Hi, we need a porcelain low-voltage bushing with a flag terminal for our oil-filled distribution transformers, about 6,000 a year. It carries 2000 A at 50 Hz in the 1 kV class and has to survive 50 kA for 2 s, 10 kV for a minute and a 20 kV impulse. It stands outdoors in rain and dirt, so I want at least 60 mm of creepage over the glaze. Inside there's transformer oil at up to 105 °C and 0.5 bar, and none of it may get out.

The cover follows DIN 42530: one 70 mm hole in 6 to 10 mm of steel, with two strips welded underneath, 112 mm apart, to stop things turning. There are no studs and we won't add any. Keep it within 380 mm above the cover, because of the cable box, and 70 mm below it. The winding's lead ends in a flat lug with four M16 x 30 bolts on a 60 mm square; lug and washer take up 13 mm of each bolt. On top we bolt 100 mm wide busbars to DIN 43675: four M12 bolts, 50 mm across and 40 mm along, the first row 20 mm from the end.

The busbars can arrive from any direction, and we only find out on site. They can also push sideways with 1000 N at the middle of the bolt pattern. The fitter does the final tightening from outside, with nobody holding anything in the tank. Years later whatever seals and porcelain sit outside the tank must be replaceable with the oil lowered and the transformer dead. There is a hand hole for reaching the underside then.

The designer's answer:

**One hole and nothing to bolt to**

The cover gives me a 70 mm hole and two strips, so the bushing has to clamp itself to the steel. A single porcelain with a flange would need a clamping ring and studs, which are ruled out. I use two porcelains, one on each side of the cover, pulled together by the conductor itself: a stem with a block at its foot and a nut outside.

Two plain porcelains meeting at the cover would leave the live stem facing the edge of the hole across 14 mm of oil. So the upper one gets a spigot that passes through the hole into a recess in the lower one. With a 45 mm bore and a 67 mm outside, it puts 11 mm of porcelain in that gap. Fired porcelain strays by about 3%, so the spigot may come out between 65 and 69 mm and still enters. The recess is 73 mm for the same reason.

Outside, a plain cone 56 mm tall, from the 104 mm foot to the top gasket, would give about 57 mm of creepage, short of the 60. One shed, 104 mm across over an 84 mm neck, brings the path over the rounded glaze to about 71 mm and keeps a dry band beneath it.

**The conductor and its foot**

The stem is 42 mm copper with M42 x 3 threads. The full section carries 2000/1385 = 1.44 A/mm², the thread root about 1.75. In brass the same stem would lose some 55 W against 20 W, skin effect included.

The lug needs a flat face with four M16 threads, so the foot is a 100 mm square block of forging brass, 20 mm thick. The lead's bolts enter about 17 mm and stop short of the porcelain. To secure the block I could put a nut under it, but block and porcelain already reach 60 mm below the cover, and a 34 mm nut would break the 70 mm limit and sit where the lug goes. Instead the stem screws into the block, stops 1 mm short of the contact face and is soft-soldered. Brazing would anneal the copper. With 27 kN of clamping and 1000 N on the pad, the thread root at the block sees about 86 MPa; half-hard copper yields at 180 or more, annealed copper would bend.

Nobody holds the block while the nut is run down. A 54 mm square key on it sits in a 56 mm pocket under the lower porcelain, and that porcelain has flats 108 mm apart between the cover's strips. The key is turned 45° to the lead's holes; set square with them, its corners would run into the holes.

**Keeping the oil in**

Oil can leave at the hole, under the metal on top of the porcelain, and along the stem. The first two get flat gaskets of nitrile-bonded cork, 5 mm thick. Inside the tank, pressboard 2 mm thick only cushions the porcelain, since oil lies on both sides.

For the stem I consider an O-ring in a fixed groove, but once it takes a set nothing can tighten it. I choose a half-round NBR ring between two shallow cones, one in a seat washer and one in a cap under the nut. The nut's force wedges the ring against the stem. The cap stands 6 mm above the washer as shipped and 2 mm on the tank, so there is still travel to take up a weep.

The ring must lie on plain stem and the nut on thread, for every cover. The thread starts 159 mm above the lug face. On a 10 mm cover the free ring ends just below that, at about 158; on a 6 mm cover the tightened nut stands at about 161.5.

Greased and at 200 N m, the nut gives about 27 kN: 200 / (0.0005 + 0.14 × 0.050 m). That puts 6.7 MPa on the flange gasket and 8.6 on the top one, within the 3 to 20 MPa of the grade. Friction between 0.2 and 0.1 moves the force from 19 to 36 kN, which still stays inside it.

**Aiming the pad**

A pad forged in one with the stem could not pass through the porcelain. A separate flag locked by a jam nut would be dragged off its aim as the nut tightens. So the flag screws onto the stem and has a slit boss that two M12 bolts pinch. Half a turn either way reaches any direction and moves the pad 1.5 mm in height.

Everything up to the top of the loose nut takes 138 mm above the cover, and the pad needs 100. That leaves room for an 80 mm boss, with about 79 mm of thread engaged. The pad is 100 x 15 mm, or 1.33 A/mm²; at its root, where the back slopes away, it is about 1.6. Forging brass springs open again when the bolts are slackened.

**Making 6,000 a year**

Flag and block are hot forged, with 1.5° of draft and 1 mm of stock on the machined faces. The stem is turned from drawn bar, its sealing shank finished in one pass. Nut, cap and seat washer are turned from brass bar, each cone in the same chucking as its bore. The upper porcelain has an undercut below its shed, so it is turned from a clay blank; the lower has none along its axis and is pressed. Both have their seats ground after firing. Flat gaskets are die cut and the ring is compression moulded, parted away from its sealing bands. I buy the M12 x 50 stainless bolts and the DIN 6796 conical washers, which follow the joint as it beds in.

**Putting it together**

Stem and block are tinned, run together hot in a jig and filled with solder through the socket in the key. Block gasket, lower porcelain and inner gasket go on, and the stem comes up through the cover. Then follow flange gasket, upper porcelain, top gasket, seat washer, the oiled ring over a thin sleeve, cap and greased nut. The flag goes on until the stem's end is about flush with the boss, is aimed, and its greased bolts are tightened to 30 N m.

**Against the brief**

- Cover: met. The spigot has 1 to 5 mm of play in the hole, and ring and nut sit correctly from 6 to 10 mm. The flats stop the porcelain after about 4° between the strips, or 8° if it fires 3% small.
- Height: met, about 341 of 380 mm at worst with the flag half a turn up. Depth: met, 60 of 70 mm.
- Creepage: met, 71 mm, or 69 if the porcelain fires 3% small.
- 10 kV and 20 kV: to be tested, the 10 kV also in rain. The shortest way through the oil, round the spigot's end on a 10 mm cover, is about 23 mm.
- 2000 A: temperature rise to be tested; I estimate 45 W in all.
- 50 kA for 2 s: missed for the forces until the busbars are braced. The first peak may reach 2.5 times the current, or 125 kA. On bars 150 mm apart, say, that makes 2 × 10⁻⁷ × 125000² / 0.15 m = 21 kN on each metre, against the 1000 N the pad is made for. Where the supports go and what they must hold has to be worked out from the buyer's phase distance and busbar run. As for the heat, by calculation the copper root warms by about 25 K and the flag's root by about 65 K, so the solder stays solid; to be tested.
- Oil tightness at 105 °C and 0.5 bar: to be tested, with 2000 A flowing. The cork's grade ends at 110 °C, only 5 K above the oil, and the current warms the stem. If the top gasket or the ring gets too hot, it needs a more heat-resistant material.
- Lead pattern: met, four M16 on a 60 mm square. Busbar pattern: met, four 14 mm holes, 50 mm across and 40 mm along, the first row 20 mm from the end. Any direction: met, within half a turn either way.
- 1000 N sideways: to be tested. The flat gaskets hold by calculation at a friction of 0.14, but at 0.2 this isn't shown for the top one; the stem seal under this load is known only from the test. The load makes 300 N m at the flange gasket and 240 N m at the top gasket. If the stack carries all of it, they start to lift at 490 and 360 N m with 27 kN. At a friction of 0.2, a nut at 150 N m would leave only 14 kN, and the top gasket would lift at 190 N m, or about 790 N on the pad. That is why the nut gets 200 N m: 200 / (0.0005 + 0.2 × 0.050 m) gives 19 kN even then, and the gaskets hold to about 350 and 255 N m. The top one is only 6% above the load, and the cork's relaxation must still come off that. It has to be worked out from the grade's data, then confirmed by a side pull on the pad at this friction, with the cork settled; if it falls short, the top gasket and its seats must become wider. At a friction of 0.1 the same torque makes 36 kN and about 12 MPa on the top gasket, within its grade, but the rubber ring, the travel left under the cap and, on a 6 mm cover, the 2 mm of thread then left below the nut must pass a test at that force before release.
- Tightening from outside: met. At full torque, friction on the block gasket (27 kN × 0.14 × 41 mm = 155 N m) exceeds the thread's 100 N m. Should oil make the pressboard slip, the key and the flats stop the block.
- Replacing seals and outer porcelain: met, but only the nut holds the stem up, so the block must be propped through the hand hole first.

Some weak spots stay open. The gaskets have no stop, so torque alone sets their squeeze and the nut must be tightened again once they settle. A dry nut, at a friction of 0.4, gives only 10 kN, or 2.4 MPa on the flange gasket, too little to seal, so the grease is essential. A label at the nut must call for it; the model has none yet. And the busbars need their own bracing against short-circuit forces. The model doesn't have this bracing.

design.py (build123d, millimetres) builds the pieces and their assembly, and ends with product, the parts list, where each made piece names the folder of its shop programs. Its other words: bodies: what moves as one, the first standing still; joins: how the copies of a body hold; joints: a tree, each at 0 in the pose drawn; after: joints that move first; holds_by: the pair that keeps a setting, or hand, or load; stops: copies that meet at the end of a range; followers: pushed along until they touch; springs: their two ends; order: each copy with the way it comes from, and how far; show: about six seconds of the product at work; comes_out: pulls right out; pushed: stays until it is moved on; part_of: the larger machine; yearly: how many are made in a year; spec: the ratings, loads, sizes and flows of such a product; tools: tool points with their payload.

FILE: design.py
"""Low-voltage porcelain transformer bushing, 1 kV 2000 A (DIN 42530), with a flag terminal (DIN 43675)."""
from math import cos, radians, sin, tan

from build123d import *


# Stem
STEM_D, STEM_PITCH, STEM_TOP, STEM_CHAMFER = 42, 3, 294, 2  # M42 x 3, DIN 42530
THREAD_FROM = 159  # plain below: the ring stays under it on a wall of 10, the tight nut over it on a wall of 6
FOOT_INSET, FOOT_THREAD = 1, 21  # the same thread in the block, run out without a relief
CENTRE_DEPTH = 4  # 60 degree centre hole in the foot
SLIDE_BORE = 42.2  # cap and seat washer pass the thread's crests, yet leave the rubber no way out
STEM_GRADE = "drawn half hard, R250"
EDGE = 0.5

# Forgings: draft, stock on machined faces, edge radius of plates
DRAFT, STOCK, FORGED_R = 1.5, 1, 2.5
SLOPE = tan(radians(DRAFT))

# Block
BLOCK_W, BLOCK_H, BLOCK_R = 100, 20, 6
# Four M16 for the winding's lead; its bolts enter 16 to 19 (M16 x 30 through lug and washer of 13), short of the porcelain
LEAD_D, LEAD_PITCH, LEAD_SQUARE = 16, 2, 60
LEAD_HOLES = [(x * LEAD_SQUARE / 2, y * LEAD_SQUARE / 2) for x, y in ((-1, -1), (1, -1), (1, 1), (-1, 1))]
KEY_W, KEY_R, KEY_H, KEY_TURN = 54, 8, 8, 45  # square key in the lower porcelain, its corners between the lead's holes
SOCKET_D = 42.2  # in the key: guides the plain shank and draws the solder in

# Porcelains
BODY_D = 104
PORCELAIN_BORE, FIRED_PLAY, KEY_PLAY, FIRED_R = 45, 3, 2, 1.5
LOWER_H, LOWER_R, FLANGE_D, FLANGE_FLATS, FLANGE_H, FLANGE_ROOT = 36, 4, 125, 108, 9, 12
TANK_HOLE, SPIGOT_H, RECESS_H = 70, 25, 21  # DIN 42530 bushing 1/2000, walls of 6 to 10
SPIGOT_D, RECESS_D = TANK_HOLE - FIRED_PLAY, TANK_HOLE + FIRED_PLAY  # each may stray 3% in the kiln
UPPER_H, CROWN_D = 56, 82
RIM_H, LEDGE_Z, CONE_D = 12.5, 14, 97
NECK_D, NECK_Z, SHED_Z = 84, 40.5, 45

# Flat gaskets: outside, bore, thickness
GASKET_BORE = 69.5  # passes the largest glazed spigot
BLOCK_GASKET = (94, 70.5, 2)
INNER_GASKET = (108, GASKET_BORE, 2)
FLANGE_GASKET = (BODY_D, GASKET_BORE, 5)  # on the tank 6.7 MPa and about 3 thick
TOP_GASKET = (79, 43, 5)  # on the tank 8.6 MPa and about 2.7 thick
CORK_GRADE = "nitrile-bonded cork for transformer oil, 70 Shore A, for 3 to 20 MPa and 110 C"

# Stem seal and nut
SEAT_D, SEAT_H, SEAT_RIM = 80, 7, 2
CAP_D, CAP_H, SEAL_GAP = 70, 25, 6  # the gap as shipped
SQUEEZE = 4  # on the tank: the ring fills its gland and carries the clamp force, and 2 of the gap are left to take up
SEAT_MOUTH, SEAT_DEPTH = 58, 3  # the cones in cap and seat washer wedge the ring inward
GLAND_D, GLAND_H, GLAND_R = 61, 6.5, 1  # the cap's skirt backs the ring
RING_BORE, RING_D, RING_H, RING_LAND = 41, 58, 18, 2  # half round, as moulded
RING_GRADE = "NBR for transformer oil, 80 Shore A"
NUT_AF, NUT_H, NUT_D = 65, 34, 71  # ISO 4032 M42, its corners turned off
NUT_FACE_D, NUT_TOP_BEVEL, NUT_BASE_BEVEL = 64, 2, 1

# Flag: the ears point to -y, the pad stands behind the stem
FLAG_H, PAD_W, PAD_T, PAD_Y, PAD_R = 190, 100, 15, 28, 6
PAD_HOLE, HOLES_ACROSS, HOLES_ALONG, HOLES_END = 14, 50, 40, 20  # DIN 43675, 2000 A
STEP_Z, TAPER_ANGLE, TAPER_H, KNEE_R = 82, 25, 52, 15
BOSS_D, BOSS_H, BLEND_R, EDGE_R, ROOT_R = 58, 80, 30, 3.5, 1.5
HEEL_ANGLE, HEEL_R, HEEL_BACK = 36, 22, 27
EARS_W, EAR_Y, EAR_R, SLIT_W = 45, -54, 17, 3
EAR_GAP, GAP_Y, GAP_R, GAP_DRAFT = 21, -27, 5, 5
MARK_D, MARK_DEPTH, MARK_ZS = 8, 0.6, (22, 58)  # ejector marks in the ear tips
BOLT_D, BOLT_PITCH, BOLT_L, BOLT_AF, BOLT_HEAD = 12, 1.75, 50, 18, 7.5
BOLT_Y, BOLT_ZS, BOLT_HOLE = -37, (21, 61), 14
SPOT_D, SPOT_X = 30, 20  # spot faces for the washers
WASHER_D, WASHER_BORE, WASHER_T, WASHER_H = 29, 13, 3, 3.6  # DIN 6796, pressed from a free height of 3.95
KNEE_Z = FLAG_H - PAD_W
PAD_BACK = PAD_Y + PAD_T
PARTING_Y = PAD_Y + PAD_T / 2  # the dies part here, and down the heel to HEEL_Y
HEEL_Y = BOSS_D / 2 - HEEL_R / cos(radians(HEEL_ANGLE))
PAD_HOLES = [(side * HOLES_ACROSS / 2, FLAG_H - HOLES_END - row * HOLES_ALONG) for row in (0, 1) for side in (-1, 1)]

# The stack as shipped: no tank wall, and the nut only hand tight
LOWER_Z = BLOCK_H + BLOCK_GASKET[2]
WALL_Z = LOWER_Z + LOWER_H + INNER_GASKET[2]
UPPER_Z = WALL_Z + FLANGE_GASKET[2]
SEAT_Z = UPPER_Z + UPPER_H + TOP_GASKET[2]
CAP_Z = SEAT_Z + SEAT_H + SEAL_GAP
RING_Z = CAP_Z + (GLAND_H - SEAL_GAP) / 2
NUT_Z = CAP_Z + CAP_H
FLAG_Z = 215
FLAG_TURN, NUT_TURN = 36, -5


def turned(*corners):
    """A body of revolution about z, from corners (r, z) or (r, z, radius)."""
    with BuildPart() as body:
        with BuildSketch(Plane.XZ) as section:
            Polygon(*[corner[:2] for corner in corners], align=None)
            for r, z, radius in (corner for corner in corners if len(corner) == 3):
                fillet(section.vertices().sort_by_distance((r, z, 0))[0], radius)
        revolve(axis=Axis.Z)
    return body.part


def make_stem():
    r = STEM_D / 2
    return turned((0, FOOT_INSET + CENTRE_DEPTH), (CENTRE_DEPTH * tan(radians(30)), FOOT_INSET),
                  (r - STEM_CHAMFER, FOOT_INSET), (r, FOOT_INSET + STEM_CHAMFER),
                  (r, STEM_TOP - STEM_CHAMFER), (r - STEM_CHAMFER, STEM_TOP), (0, STEM_TOP))


def forged_plate(outline, thickness):
    """A plate drafted both ways from its parting at z = 0, with stock on both faces."""
    with BuildPart() as plate:
        extrude(outline, thickness / 2 + STOCK, taper=DRAFT)
        fillet(plate.faces().sort_by(Axis.Z)[-1].edges(), FORGED_R)
        mirror(about=Plane.XY)
    return plate.part


def block_plate():
    with BuildSketch() as outline:
        RectangleRounded(BLOCK_W, BLOCK_W, BLOCK_R)
    return Pos(0, 0, BLOCK_H / 2) * forged_plate(outline.sketch, BLOCK_H)


def make_block():
    with BuildPart() as block:
        add(block_plate())
        split(bisect_by=Plane.XY)
        split(bisect_by=Plane.XY.offset(BLOCK_H), keep=Keep.BOTTOM)
        with BuildSketch(Plane.XY.offset(BLOCK_H)):
            RectangleRounded(KEY_W, KEY_W, KEY_R, rotation=KEY_TURN)
        extrude(amount=KEY_H)
        with Locations((0, 0, BLOCK_H + KEY_H)):
            CounterBoreHole(STEM_D / 2, SOCKET_D / 2, KEY_H)  # M42 x 3
            CounterSinkHole(STEM_D / 2, SOCKET_D / 2 + EDGE, counter_sink_angle=90)
        with Locations(*LEAD_HOLES):
            Hole(LEAD_D / 2)
    return block.part


def make_lower_porcelain(stock=0):
    """stock: what is ground off each seat after firing."""
    r, flange, bore = BODY_D / 2, FLANGE_D / 2, PORCELAIN_BORE / 2
    floor, root, top = LOWER_H - RECESS_H, LOWER_H - FLANGE_ROOT, LOWER_H + stock
    with BuildPart() as pocket:  # for the block's key
        with BuildSketch(Plane.XY.offset(KEY_H)):
            RectangleRounded(KEY_W + KEY_PLAY, KEY_W + KEY_PLAY, KEY_R, rotation=KEY_TURN)
        extrude(amount=-2 * KEY_H, taper=-DRAFT)
    with BuildPart() as porcelain:
        with BuildSketch(Plane.XY.offset(-stock)):
            Circle(flange)
            Rectangle(2 * FLANGE_D, FLANGE_FLATS, mode=Mode.INTERSECT)  # the key sets them square to the block
            fillet(vertices(), 2 * LOWER_R)
        extrude(amount=top + stock)
        fillet(porcelain.edges().group_by(Axis.Z)[-1], FIRED_R)
        add(turned((bore, -stock), (r - root * SLOPE, -stock, LOWER_R), (r, root, FIRED_R),
                   (flange, LOWER_H - FLANGE_H, 2), (flange + 2, top), (RECESS_D / 2 + RECESS_H * SLOPE, top, FIRED_R),
                   (RECESS_D / 2, floor, FIRED_R), (bore + floor * SLOPE, floor, FIRED_R)), mode=Mode.INTERSECT)
        add(pocket.part, mode=Mode.SUBTRACT)
        levels = porcelain.faces().filter_by(Plane.XY).sort_by(Axis.Z)
        fillet(levels[0].inner_wires()[0].edges() + levels[1].edges(), FIRED_R)
    return porcelain.part


def make_upper_porcelain(stock=0):
    """stock: what is ground off each seat after firing."""
    r, bore, spigot, top = BODY_D / 2, PORCELAIN_BORE / 2, SPIGOT_D / 2, UPPER_H + stock
    return turned((bore, -SPIGOT_H, FIRED_R), (spigot, -SPIGOT_H, FIRED_R), (spigot, -stock, 1),
                  (r, -stock, 2), (r, RIM_H, 3), (CONE_D / 2, LEDGE_Z, 2), (NECK_D / 2, NECK_Z, 3),
                  (r, NECK_Z, 3), (r, SHED_Z, 3), (CROWN_D / 2, top, 2), (bore, top, FIRED_R))


def make_gasket(outside, bore, sheet):
    with BuildPart() as gasket:
        Cylinder(outside / 2, sheet, align=None)
        Hole(bore / 2)
    return gasket.part


def make_block_gasket():
    return make_gasket(*BLOCK_GASKET)


def make_inner_gasket():
    return make_gasket(*INNER_GASKET)


def make_flange_gasket():
    return make_gasket(*FLANGE_GASKET)


def make_top_gasket():
    return make_gasket(*TOP_GASKET)


def make_seat_washer():
    r, bore = SEAT_D / 2, SLIDE_BORE / 2
    return turned((bore, EDGE), (bore + EDGE, 0), (r, 0), (r, SEAT_RIM), (CAP_D / 2, SEAT_H),
                  (SEAT_MOUTH / 2, SEAT_H), (bore, SEAT_H - SEAT_DEPTH))


def make_seal_ring():
    bore, end = RING_BORE / 2, RING_H / 2
    with BuildPart() as ring:
        with BuildSketch(Plane.XZ):
            with BuildLine():
                inside = Polyline((bore + RING_LAND, end), (bore, end), (bore, -end), (bore + RING_LAND, -end))
                ThreePointArc(inside @ 1, (RING_D / 2, 0), inside @ 0)
            make_face()
            fillet(vertices(), EDGE)
        revolve(axis=Axis.Z)
    return ring.part


def make_cap():
    r, bore = CAP_D / 2, SLIDE_BORE / 2
    return turned((GLAND_D / 2, 0, GLAND_R), (r - EDGE, 0), (r, EDGE), (r, CAP_H - EDGE), (r - EDGE, CAP_H),
                  (bore + EDGE, CAP_H), (bore, CAP_H - EDGE), (bore, GLAND_H + SEAT_DEPTH), (GLAND_D / 2, GLAND_H, EDGE))


def make_nut():
    r, face, bore = NUT_D / 2, NUT_FACE_D / 2, STEM_D / 2
    with BuildPart() as nut:
        with BuildSketch():
            RegularPolygon(NUT_AF / 2, 6, major_radius=False)
        extrude(amount=NUT_H)
        add(turned((bore + EDGE, 0), (face, 0), (r, NUT_BASE_BEVEL), (r, NUT_H - NUT_TOP_BEVEL), (face, NUT_H),
                   (bore + EDGE, NUT_H), (bore, NUT_H - EDGE), (bore, EDGE)), mode=Mode.INTERSECT)
    return nut.part


def flag_boss():
    """Boss and ears as forged, drafted toward the ear tips; the back runs on past the pad."""
    r, far = BOSS_D / 2, 2 * BOSS_D
    flank = Vector(r * cos(radians(DRAFT)), -r * sin(radians(DRAFT)))
    with BuildPart() as boss:
        with BuildSketch() as plan:
            Circle(r)
            with Locations((0, flank.Y)):
                Trapezoid(2 * flank.X + 2 * far * SLOPE, far, 90 - DRAFT, rotation=180, align=(Align.CENTER, Align.MAX))
            Trapezoid(EARS_W - 2 * EAR_Y * SLOPE, -EAR_Y + EDGE_R, 90 - DRAFT, rotation=180, align=(Align.CENTER, Align.MIN))
            fillet(plan.vertices().filter_by_position(Axis.Y, GAP_Y, -r / 4), BLEND_R)
            with Locations((0, GAP_Y)):
                Trapezoid(EAR_GAP, GAP_Y - EAR_Y + EDGE_R, 90 - GAP_DRAFT, align=(Align.CENTER, Align.MAX), mode=Mode.SUBTRACT)
            fillet(plan.vertices().filter_by_position(Axis.Y, GAP_Y - 1, GAP_Y + 1), GAP_R)
        extrude(amount=BOSS_H + EDGE_R)
        # The round heel leans back toward the pad
        heel = Plane((0, r, 0), z_dir=(0, -cos(radians(HEEL_ANGLE)), sin(radians(HEEL_ANGLE))))
        split(bisect_by=heel)
        fillet(boss.faces().filter_by(heel)[0].edges().sort_by(SortBy.LENGTH)[-2:], HEEL_R)
        with BuildSketch(Plane.YZ) as side:
            Polygon((EAR_Y, (HEEL_Y - EAR_Y) * SLOPE), (HEEL_Y, 0), (far, (far - HEEL_Y) * SLOPE),
                    (far, BOSS_H + (far - PAD_Y) * SLOPE), (EAR_Y, BOSS_H + (EAR_Y - PAD_Y) * SLOPE), align=None)
            fillet(side.vertices().filter_by_position(Axis.X, EAR_Y, 1), EAR_R)
        extrude(amount=BOSS_D, both=True, mode=Mode.INTERSECT)
        rims = [e for e in boss.edges(Select.NEW) if e.center().Y < PAD_BACK + r]
        fillet(rims, EDGE_R)
    return boss.part


def flag_forging():
    half = PAD_W / 2
    tip = half - TAPER_H * tan(radians(TAPER_ANGLE))
    with BuildSketch() as pad:
        Polygon((tip, KNEE_Z - TAPER_H), (half, KNEE_Z), (half, FLAG_H),
                (-half, FLAG_H), (-half, KNEE_Z), (-tip, KNEE_Z - TAPER_H), align=None)
        fillet(pad.vertices().group_by(Axis.Y)[-1], PAD_R)
        fillet(pad.vertices().group_by(Axis.Y)[1], KNEE_R)
    with BuildPart() as forging:
        add(Plane.XZ.offset(-PARTING_Y) * forged_plate(pad.sketch, PAD_T))
        add(flag_boss())
        # The back slopes from the pad down to the heel
        split(bisect_by=Plane((0, PAD_BACK, KNEE_Z), z_dir=(0, -KNEE_Z, PAD_BACK - HEEL_BACK)))
        fillet(forging.edges().sort_by_distance((0, PAD_Y - STOCK, BOSS_H))[0], ROOT_R)
        with BuildSketch(Plane.XZ.offset(-EAR_Y)):
            with Locations(*[(side * (EARS_W + EAR_GAP) / 4, z) for side in (-1, 1) for z in MARK_ZS]):
                Circle(MARK_D / 2)
        extrude(amount=-MARK_DEPTH, mode=Mode.SUBTRACT)
    return forging.part


def make_flag():
    with BuildPart() as flag:
        add(flag_forging())
        # Both contact faces of the pad are milled
        split(bisect_by=Plane.XZ.offset(-PAD_BACK))
        with Locations((0, PAD_Y, STEP_Z)):
            Box(2 * PAD_W, PAD_T, FLAG_H, align=(Align.CENTER, Align.MAX, Align.MIN), mode=Mode.SUBTRACT)
        with Locations(Plane.XZ), Locations(*PAD_HOLES):
            Hole(PAD_HOLE / 2)
        chamfer(flag.edges(Select.LAST).filter_by(GeomType.CIRCLE), EDGE)
        Hole(STEM_D / 2)  # M42 x 3
        Box(SLIT_W, BOSS_D, 2 * FLAG_H, align=(Align.CENTER, Align.MAX, Align.CENTER), mode=Mode.SUBTRACT)
        # M12 in the left ear; clearance holes and spot faces in the right
        with Locations(Plane.YZ.offset(SPOT_X)), Locations(*[(BOLT_Y, z) for z in BOLT_ZS]):
            CounterBoreHole(BOLT_D / 2, BOLT_HOLE / 2, SPOT_X)
            Cylinder(SPOT_D / 2, PAD_T, align=None, mode=Mode.SUBTRACT)
    return flag.part


def make_bolt():
    r, flat = BOLT_D / 2, BOLT_AF / 2
    with BuildPart() as bolt:
        with BuildSketch():
            RegularPolygon(flat, 6, major_radius=False)
        extrude(amount=BOLT_HEAD)
        add(turned((0, 0), (flat, 0), (flat + 2, 1.2), (flat + 2, BOLT_HEAD - 1.2), (flat, BOLT_HEAD), (0, BOLT_HEAD)), mode=Mode.INTERSECT)
        add(turned((0, -BOLT_L), (r - 1, -BOLT_L), (r, 1 - BOLT_L), (r, 0), (0, 0)))
    return bolt.part


def make_washer():
    r, bore = WASHER_D / 2, WASHER_BORE / 2
    return turned((r, 0), (r, WASHER_T), (bore, WASHER_H), (bore, WASHER_H - WASHER_T))


FLAG_AT = Location((0, 0, FLAG_Z), (0, 0, FLAG_TURN))
WASHERS_AT = [FLAG_AT * Location(Plane.YZ.offset(SPOT_X)) * Pos(BOLT_Y, z) for z in BOLT_ZS]

if __name__ == "__main__":
    bolt, washer = make_bolt(), make_washer()
    assembly = Compound(children=[
        Location((0, 0, 0)) * make_block(),  # Block-1
        Location((0, 0, 0)) * make_stem(),  # Stem-1
        Location((0, 0, BLOCK_H)) * make_block_gasket(),  # Block gasket-1
        Location((0, 0, LOWER_Z)) * make_lower_porcelain(),  # Lower porcelain-1
        Location((0, 0, LOWER_Z + LOWER_H)) * make_inner_gasket(),  # Inner gasket-1
        Location((0, 0, WALL_Z)) * make_flange_gasket(),  # Flange gasket-1
        Location((0, 0, UPPER_Z)) * make_upper_porcelain(),  # Upper porcelain-1
        Location((0, 0, UPPER_Z + UPPER_H)) * make_top_gasket(),  # Top gasket-1
        Location((0, 0, SEAT_Z)) * make_seat_washer(),  # Seat washer-1
        Location((0, 0, RING_Z)) * make_seal_ring(),  # Seal ring-1
        Location((0, 0, CAP_Z)) * make_cap(),  # Cap-1
        Location((0, 0, NUT_Z), (0, 0, NUT_TURN)) * make_nut(),  # Nut-1
        FLAG_AT * make_flag(),  # Flag-1
        *[place * washer for place in WASHERS_AT],  # Washer
        *[place * Pos(0, 0, WASHER_H) * bolt for place in WASHERS_AT],  # Clamp bolt
    ])


def thread(male, d, pitch, start, end):
    return {"male": male, "d": d, "pitch": pitch, "from": start, "to": end}


UP = [0, 0, 1]
BOLT_WAY = [cos(radians(FLAG_TURN)), sin(radians(FLAG_TURN)), 0]
BUSBAR_AT = list((FLAG_AT * Pos(0, PAD_Y, FLAG_H - HOLES_END - HOLES_ALONG / 2)).position)
FLAG_ON_NUT, FLAG_OFF = ((z - FLAG_Z) * 360 / STEM_PITCH for z in (NUT_Z + NUT_H, STEM_TOP))
NUT_TIGHT, NUT_ON_FLAG = -SQUEEZE * 360 / STEM_PITCH, -FLAG_ON_NUT
BOLT_OFF = 11 * 360  # eleven turns take a bolt out of the left ear
ON_STEM = ["Block gasket", "Lower porcelain", "Inner gasket", "Flange gasket", "Upper porcelain",
           "Top gasket", "Seat washer", "Seal ring", "Cap", "Nut", "Flag"]

product = {
    "name": "LV porcelain transformer bushing 1 kV 2000 A with flag terminal",
    "yearly": 6000,
    "part_of": "oil-filled distribution transformer",
    "pieces": {
        "Block": {"folder": "block", "material": "brass CW617N", "finish": "brass",
                  "threads": [thread(False, STEM_D, STEM_PITCH, [0, 0, 0], [0, 0, BLOCK_H]),
                              *[thread(False, LEAD_D, LEAD_PITCH, [x, y, 0], [x, y, BLOCK_H]) for x, y in LEAD_HOLES]]},
        "Stem": {"folder": "stem", "material": "copper ETP", "grade": STEM_GRADE, "finish": "copper",
                 "threads": [thread(True, STEM_D, STEM_PITCH, [0, 0, FOOT_INSET], [0, 0, FOOT_INSET + FOOT_THREAD]),
                             thread(True, STEM_D, STEM_PITCH, [0, 0, THREAD_FROM], [0, 0, STEM_TOP])]},
        "Block gasket": {"folder": "block_gasket", "material": "pressboard", "finish": "#b8926a pressboard"},
        "Lower porcelain": {"folder": "lower_porcelain", "material": "porcelain", "finish": "#34191a glaze"},
        "Inner gasket": {"folder": "inner_gasket", "material": "pressboard", "finish": "#b8926a pressboard"},
        "Flange gasket": {"folder": "flange_gasket", "material": "cork", "grade": CORK_GRADE, "finish": "#5e4630 cork"},
        "Upper porcelain": {"folder": "upper_porcelain", "material": "porcelain", "finish": "#34191a glaze"},
        "Top gasket": {"folder": "top_gasket", "material": "cork", "grade": CORK_GRADE, "finish": "#5e4630 cork"},
        "Seat washer": {"folder": "seat_washer", "material": "brass C360", "finish": "brass"},
        "Seal ring": {"folder": "seal_ring", "material": "rubber NBR", "grade": RING_GRADE, "finish": "black rubber"},
        "Cap": {"folder": "cap", "material": "brass C360", "finish": "brass"},
        "Nut": {"folder": "nut", "material": "brass C360", "finish": "brass",
                "threads": [thread(False, STEM_D, STEM_PITCH, [0, 0, 0], [0, 0, NUT_H])]},
        "Flag": {"folder": "flag", "material": "brass CW617N", "finish": "brass",
                 "threads": [thread(False, STEM_D, STEM_PITCH, [0, 0, 0], [0, 0, BOSS_H]),
                             *[thread(False, BOLT_D, BOLT_PITCH, [-EAR_GAP / 2, BOLT_Y, z], [-EARS_W / 2, BOLT_Y, z]) for z in BOLT_ZS]]},
        "Washer": {"bought": "conical spring washer DIN 6796 M12", "material": "stainless spring steel 301", "finish": "stainless steel"},
        "Clamp bolt": {"bought": "ISO4017 M12x50", "material": "stainless steel 304", "grade": "A2-70", "finish": "stainless steel"},
    },
    "bodies": {"bushing": ["Block-1", "Stem-1"], "cap": ["Cap-1"], "nut": ["Nut-1"], "flag": ["Flag-1", "Washer-1", "Washer-2"],
               "bolt 1": ["Clamp bolt-1"], "bolt 2": ["Clamp bolt-2"]},
    # Both threads are tinned, run together hot in a jig, and filled from the socket with Sn96Ag4 at 250 C: the copper stays hard
    "joins": [["Stem-1", "Block-1", "solder"]],
    "joints": [
        # Thread and face greased, the nut takes 200 N m, and again when the cork has settled
        # It runs up as far as the flag, and comes right off only after the flag
        {"name": "tighten", "type": "screw", "on": "bushing", "moves": "nut", "at": [0, 0, NUT_Z], "axis": UP,
         "pitch": STEM_PITCH, "range": [NUT_TIGHT, NUT_ON_FLAG], "holds_by": ["Nut-1", "Cap-1"]},
        {"name": "squeeze", "type": "slide", "on": "bushing", "moves": "cap", "at": [0, 0, CAP_Z], "axis": UP,
         "range": [-SQUEEZE, FLAG_Z - NUT_Z - NUT_H]},
        # The two bolts, greased and at 30 N m (13 kN) each, pinch the slit boss on the stem's thread through their conical washers
        {"name": "aim", "type": "screw", "on": "bushing", "moves": "flag", "at": [0, 0, FLAG_Z], "axis": UP,
         "pitch": STEM_PITCH, "range": [FLAG_ON_NUT, FLAG_OFF], "comes_out": True,
         "after": {"slacken 1": 180, "slacken 2": 180}, "holds_by": ["Flag-1", "Stem-1"]},
        *[{"name": f"slacken {n}", "type": "screw", "on": "flag", "moves": f"bolt {n}", "at": list(place.position),
           "axis": BOLT_WAY, "pitch": BOLT_PITCH, "range": [0, BOLT_OFF], "comes_out": True} for n, place in enumerate(WASHERS_AT, 1)],
    ],
    # The nut presses the cap down on the rubber ring until this fills the gland; a nut that is backed off leaves the cap behind
    "springs": [{"copy": "Seal ring-1", "from": ["bushing", [0, 0, RING_Z - RING_H / 2]], "to": ["cap", [0, 0, RING_Z + RING_H / 2]]}],
    "followers": [{"joint": "squeeze", "between": ["Cap-1", "Nut-1"], "pushed": True}],
    "stops": [{"joint": "squeeze", "at": -SQUEEZE, "between": ["Cap-1", "Seal ring-1"]},
              {"joint": "tighten", "at": NUT_ON_FLAG, "between": ["Nut-1", "Flag-1"]},
              {"joint": "aim", "at": FLAG_ON_NUT, "between": ["Flag-1", "Nut-1"]},
              *[{"joint": f"slacken {n}", "at": 0, "between": [f"Clamp bolt-{n}", f"Washer-{n}"]} for n in (1, 2)]],
    "order": [
        {"put": ["Block-1"]},
        {"put": ["Stem-1"], "from": UP, "travel": 2 * BLOCK_H},
        *[{"put": [f"{name}-1"], "from": UP, "travel": STEM_TOP} for name in ON_STEM],
        {"put": ["Washer-1", "Washer-2"], "from": BOLT_WAY, "travel": BOSS_D},
        {"put": ["Clamp bolt-1", "Clamp bolt-2"], "from": BOLT_WAY, "travel": BOSS_D},
    ],
    "show": [
        {"move": {"tighten": NUT_ON_FLAG / 2}, "seconds": 1},
        {"move": {"tighten": NUT_TIGHT + 10}, "seconds": 2},
        {"move": {"slacken 1": 360, "slacken 2": 360}, "seconds": 0.8},
        {"move": {"aim": 90}, "seconds": 1.2},
        {"move": {"aim": -FLAG_TURN}, "seconds": 1.4},
        {"move": {"slacken 1": 0, "slacken 2": 0}, "seconds": 0.8},
    ],
    "spec": {
        "volts": 1000, "amps": 2000, "hz": 50, "ka": 50, "bil_kv": 20, "watts_lost": 45, "cooling": "ONAN", "grams": 11000,
        "mates": [["Upper porcelain-1", "bushing 1/2000"], ["Flag-1", "bar end 100"], ["Block-1", "M16"]],
        # With the oil lowered and the block propped through the tank's hand hole; the flag comes off first
        "swap": {"pull": UP, "grip": "Upper porcelain-1", "release": "Nut-1", "live": False, "tools": True},
        "loads": [{"on": "Flag-1", "newtons": 1000, "way": [0, 1, 0], "at": BUSBAR_AT},  # the busbar's side load
                  {"joint": "tighten", "newton_metres": 200}],  # about 27 kN through the stack
    },
}
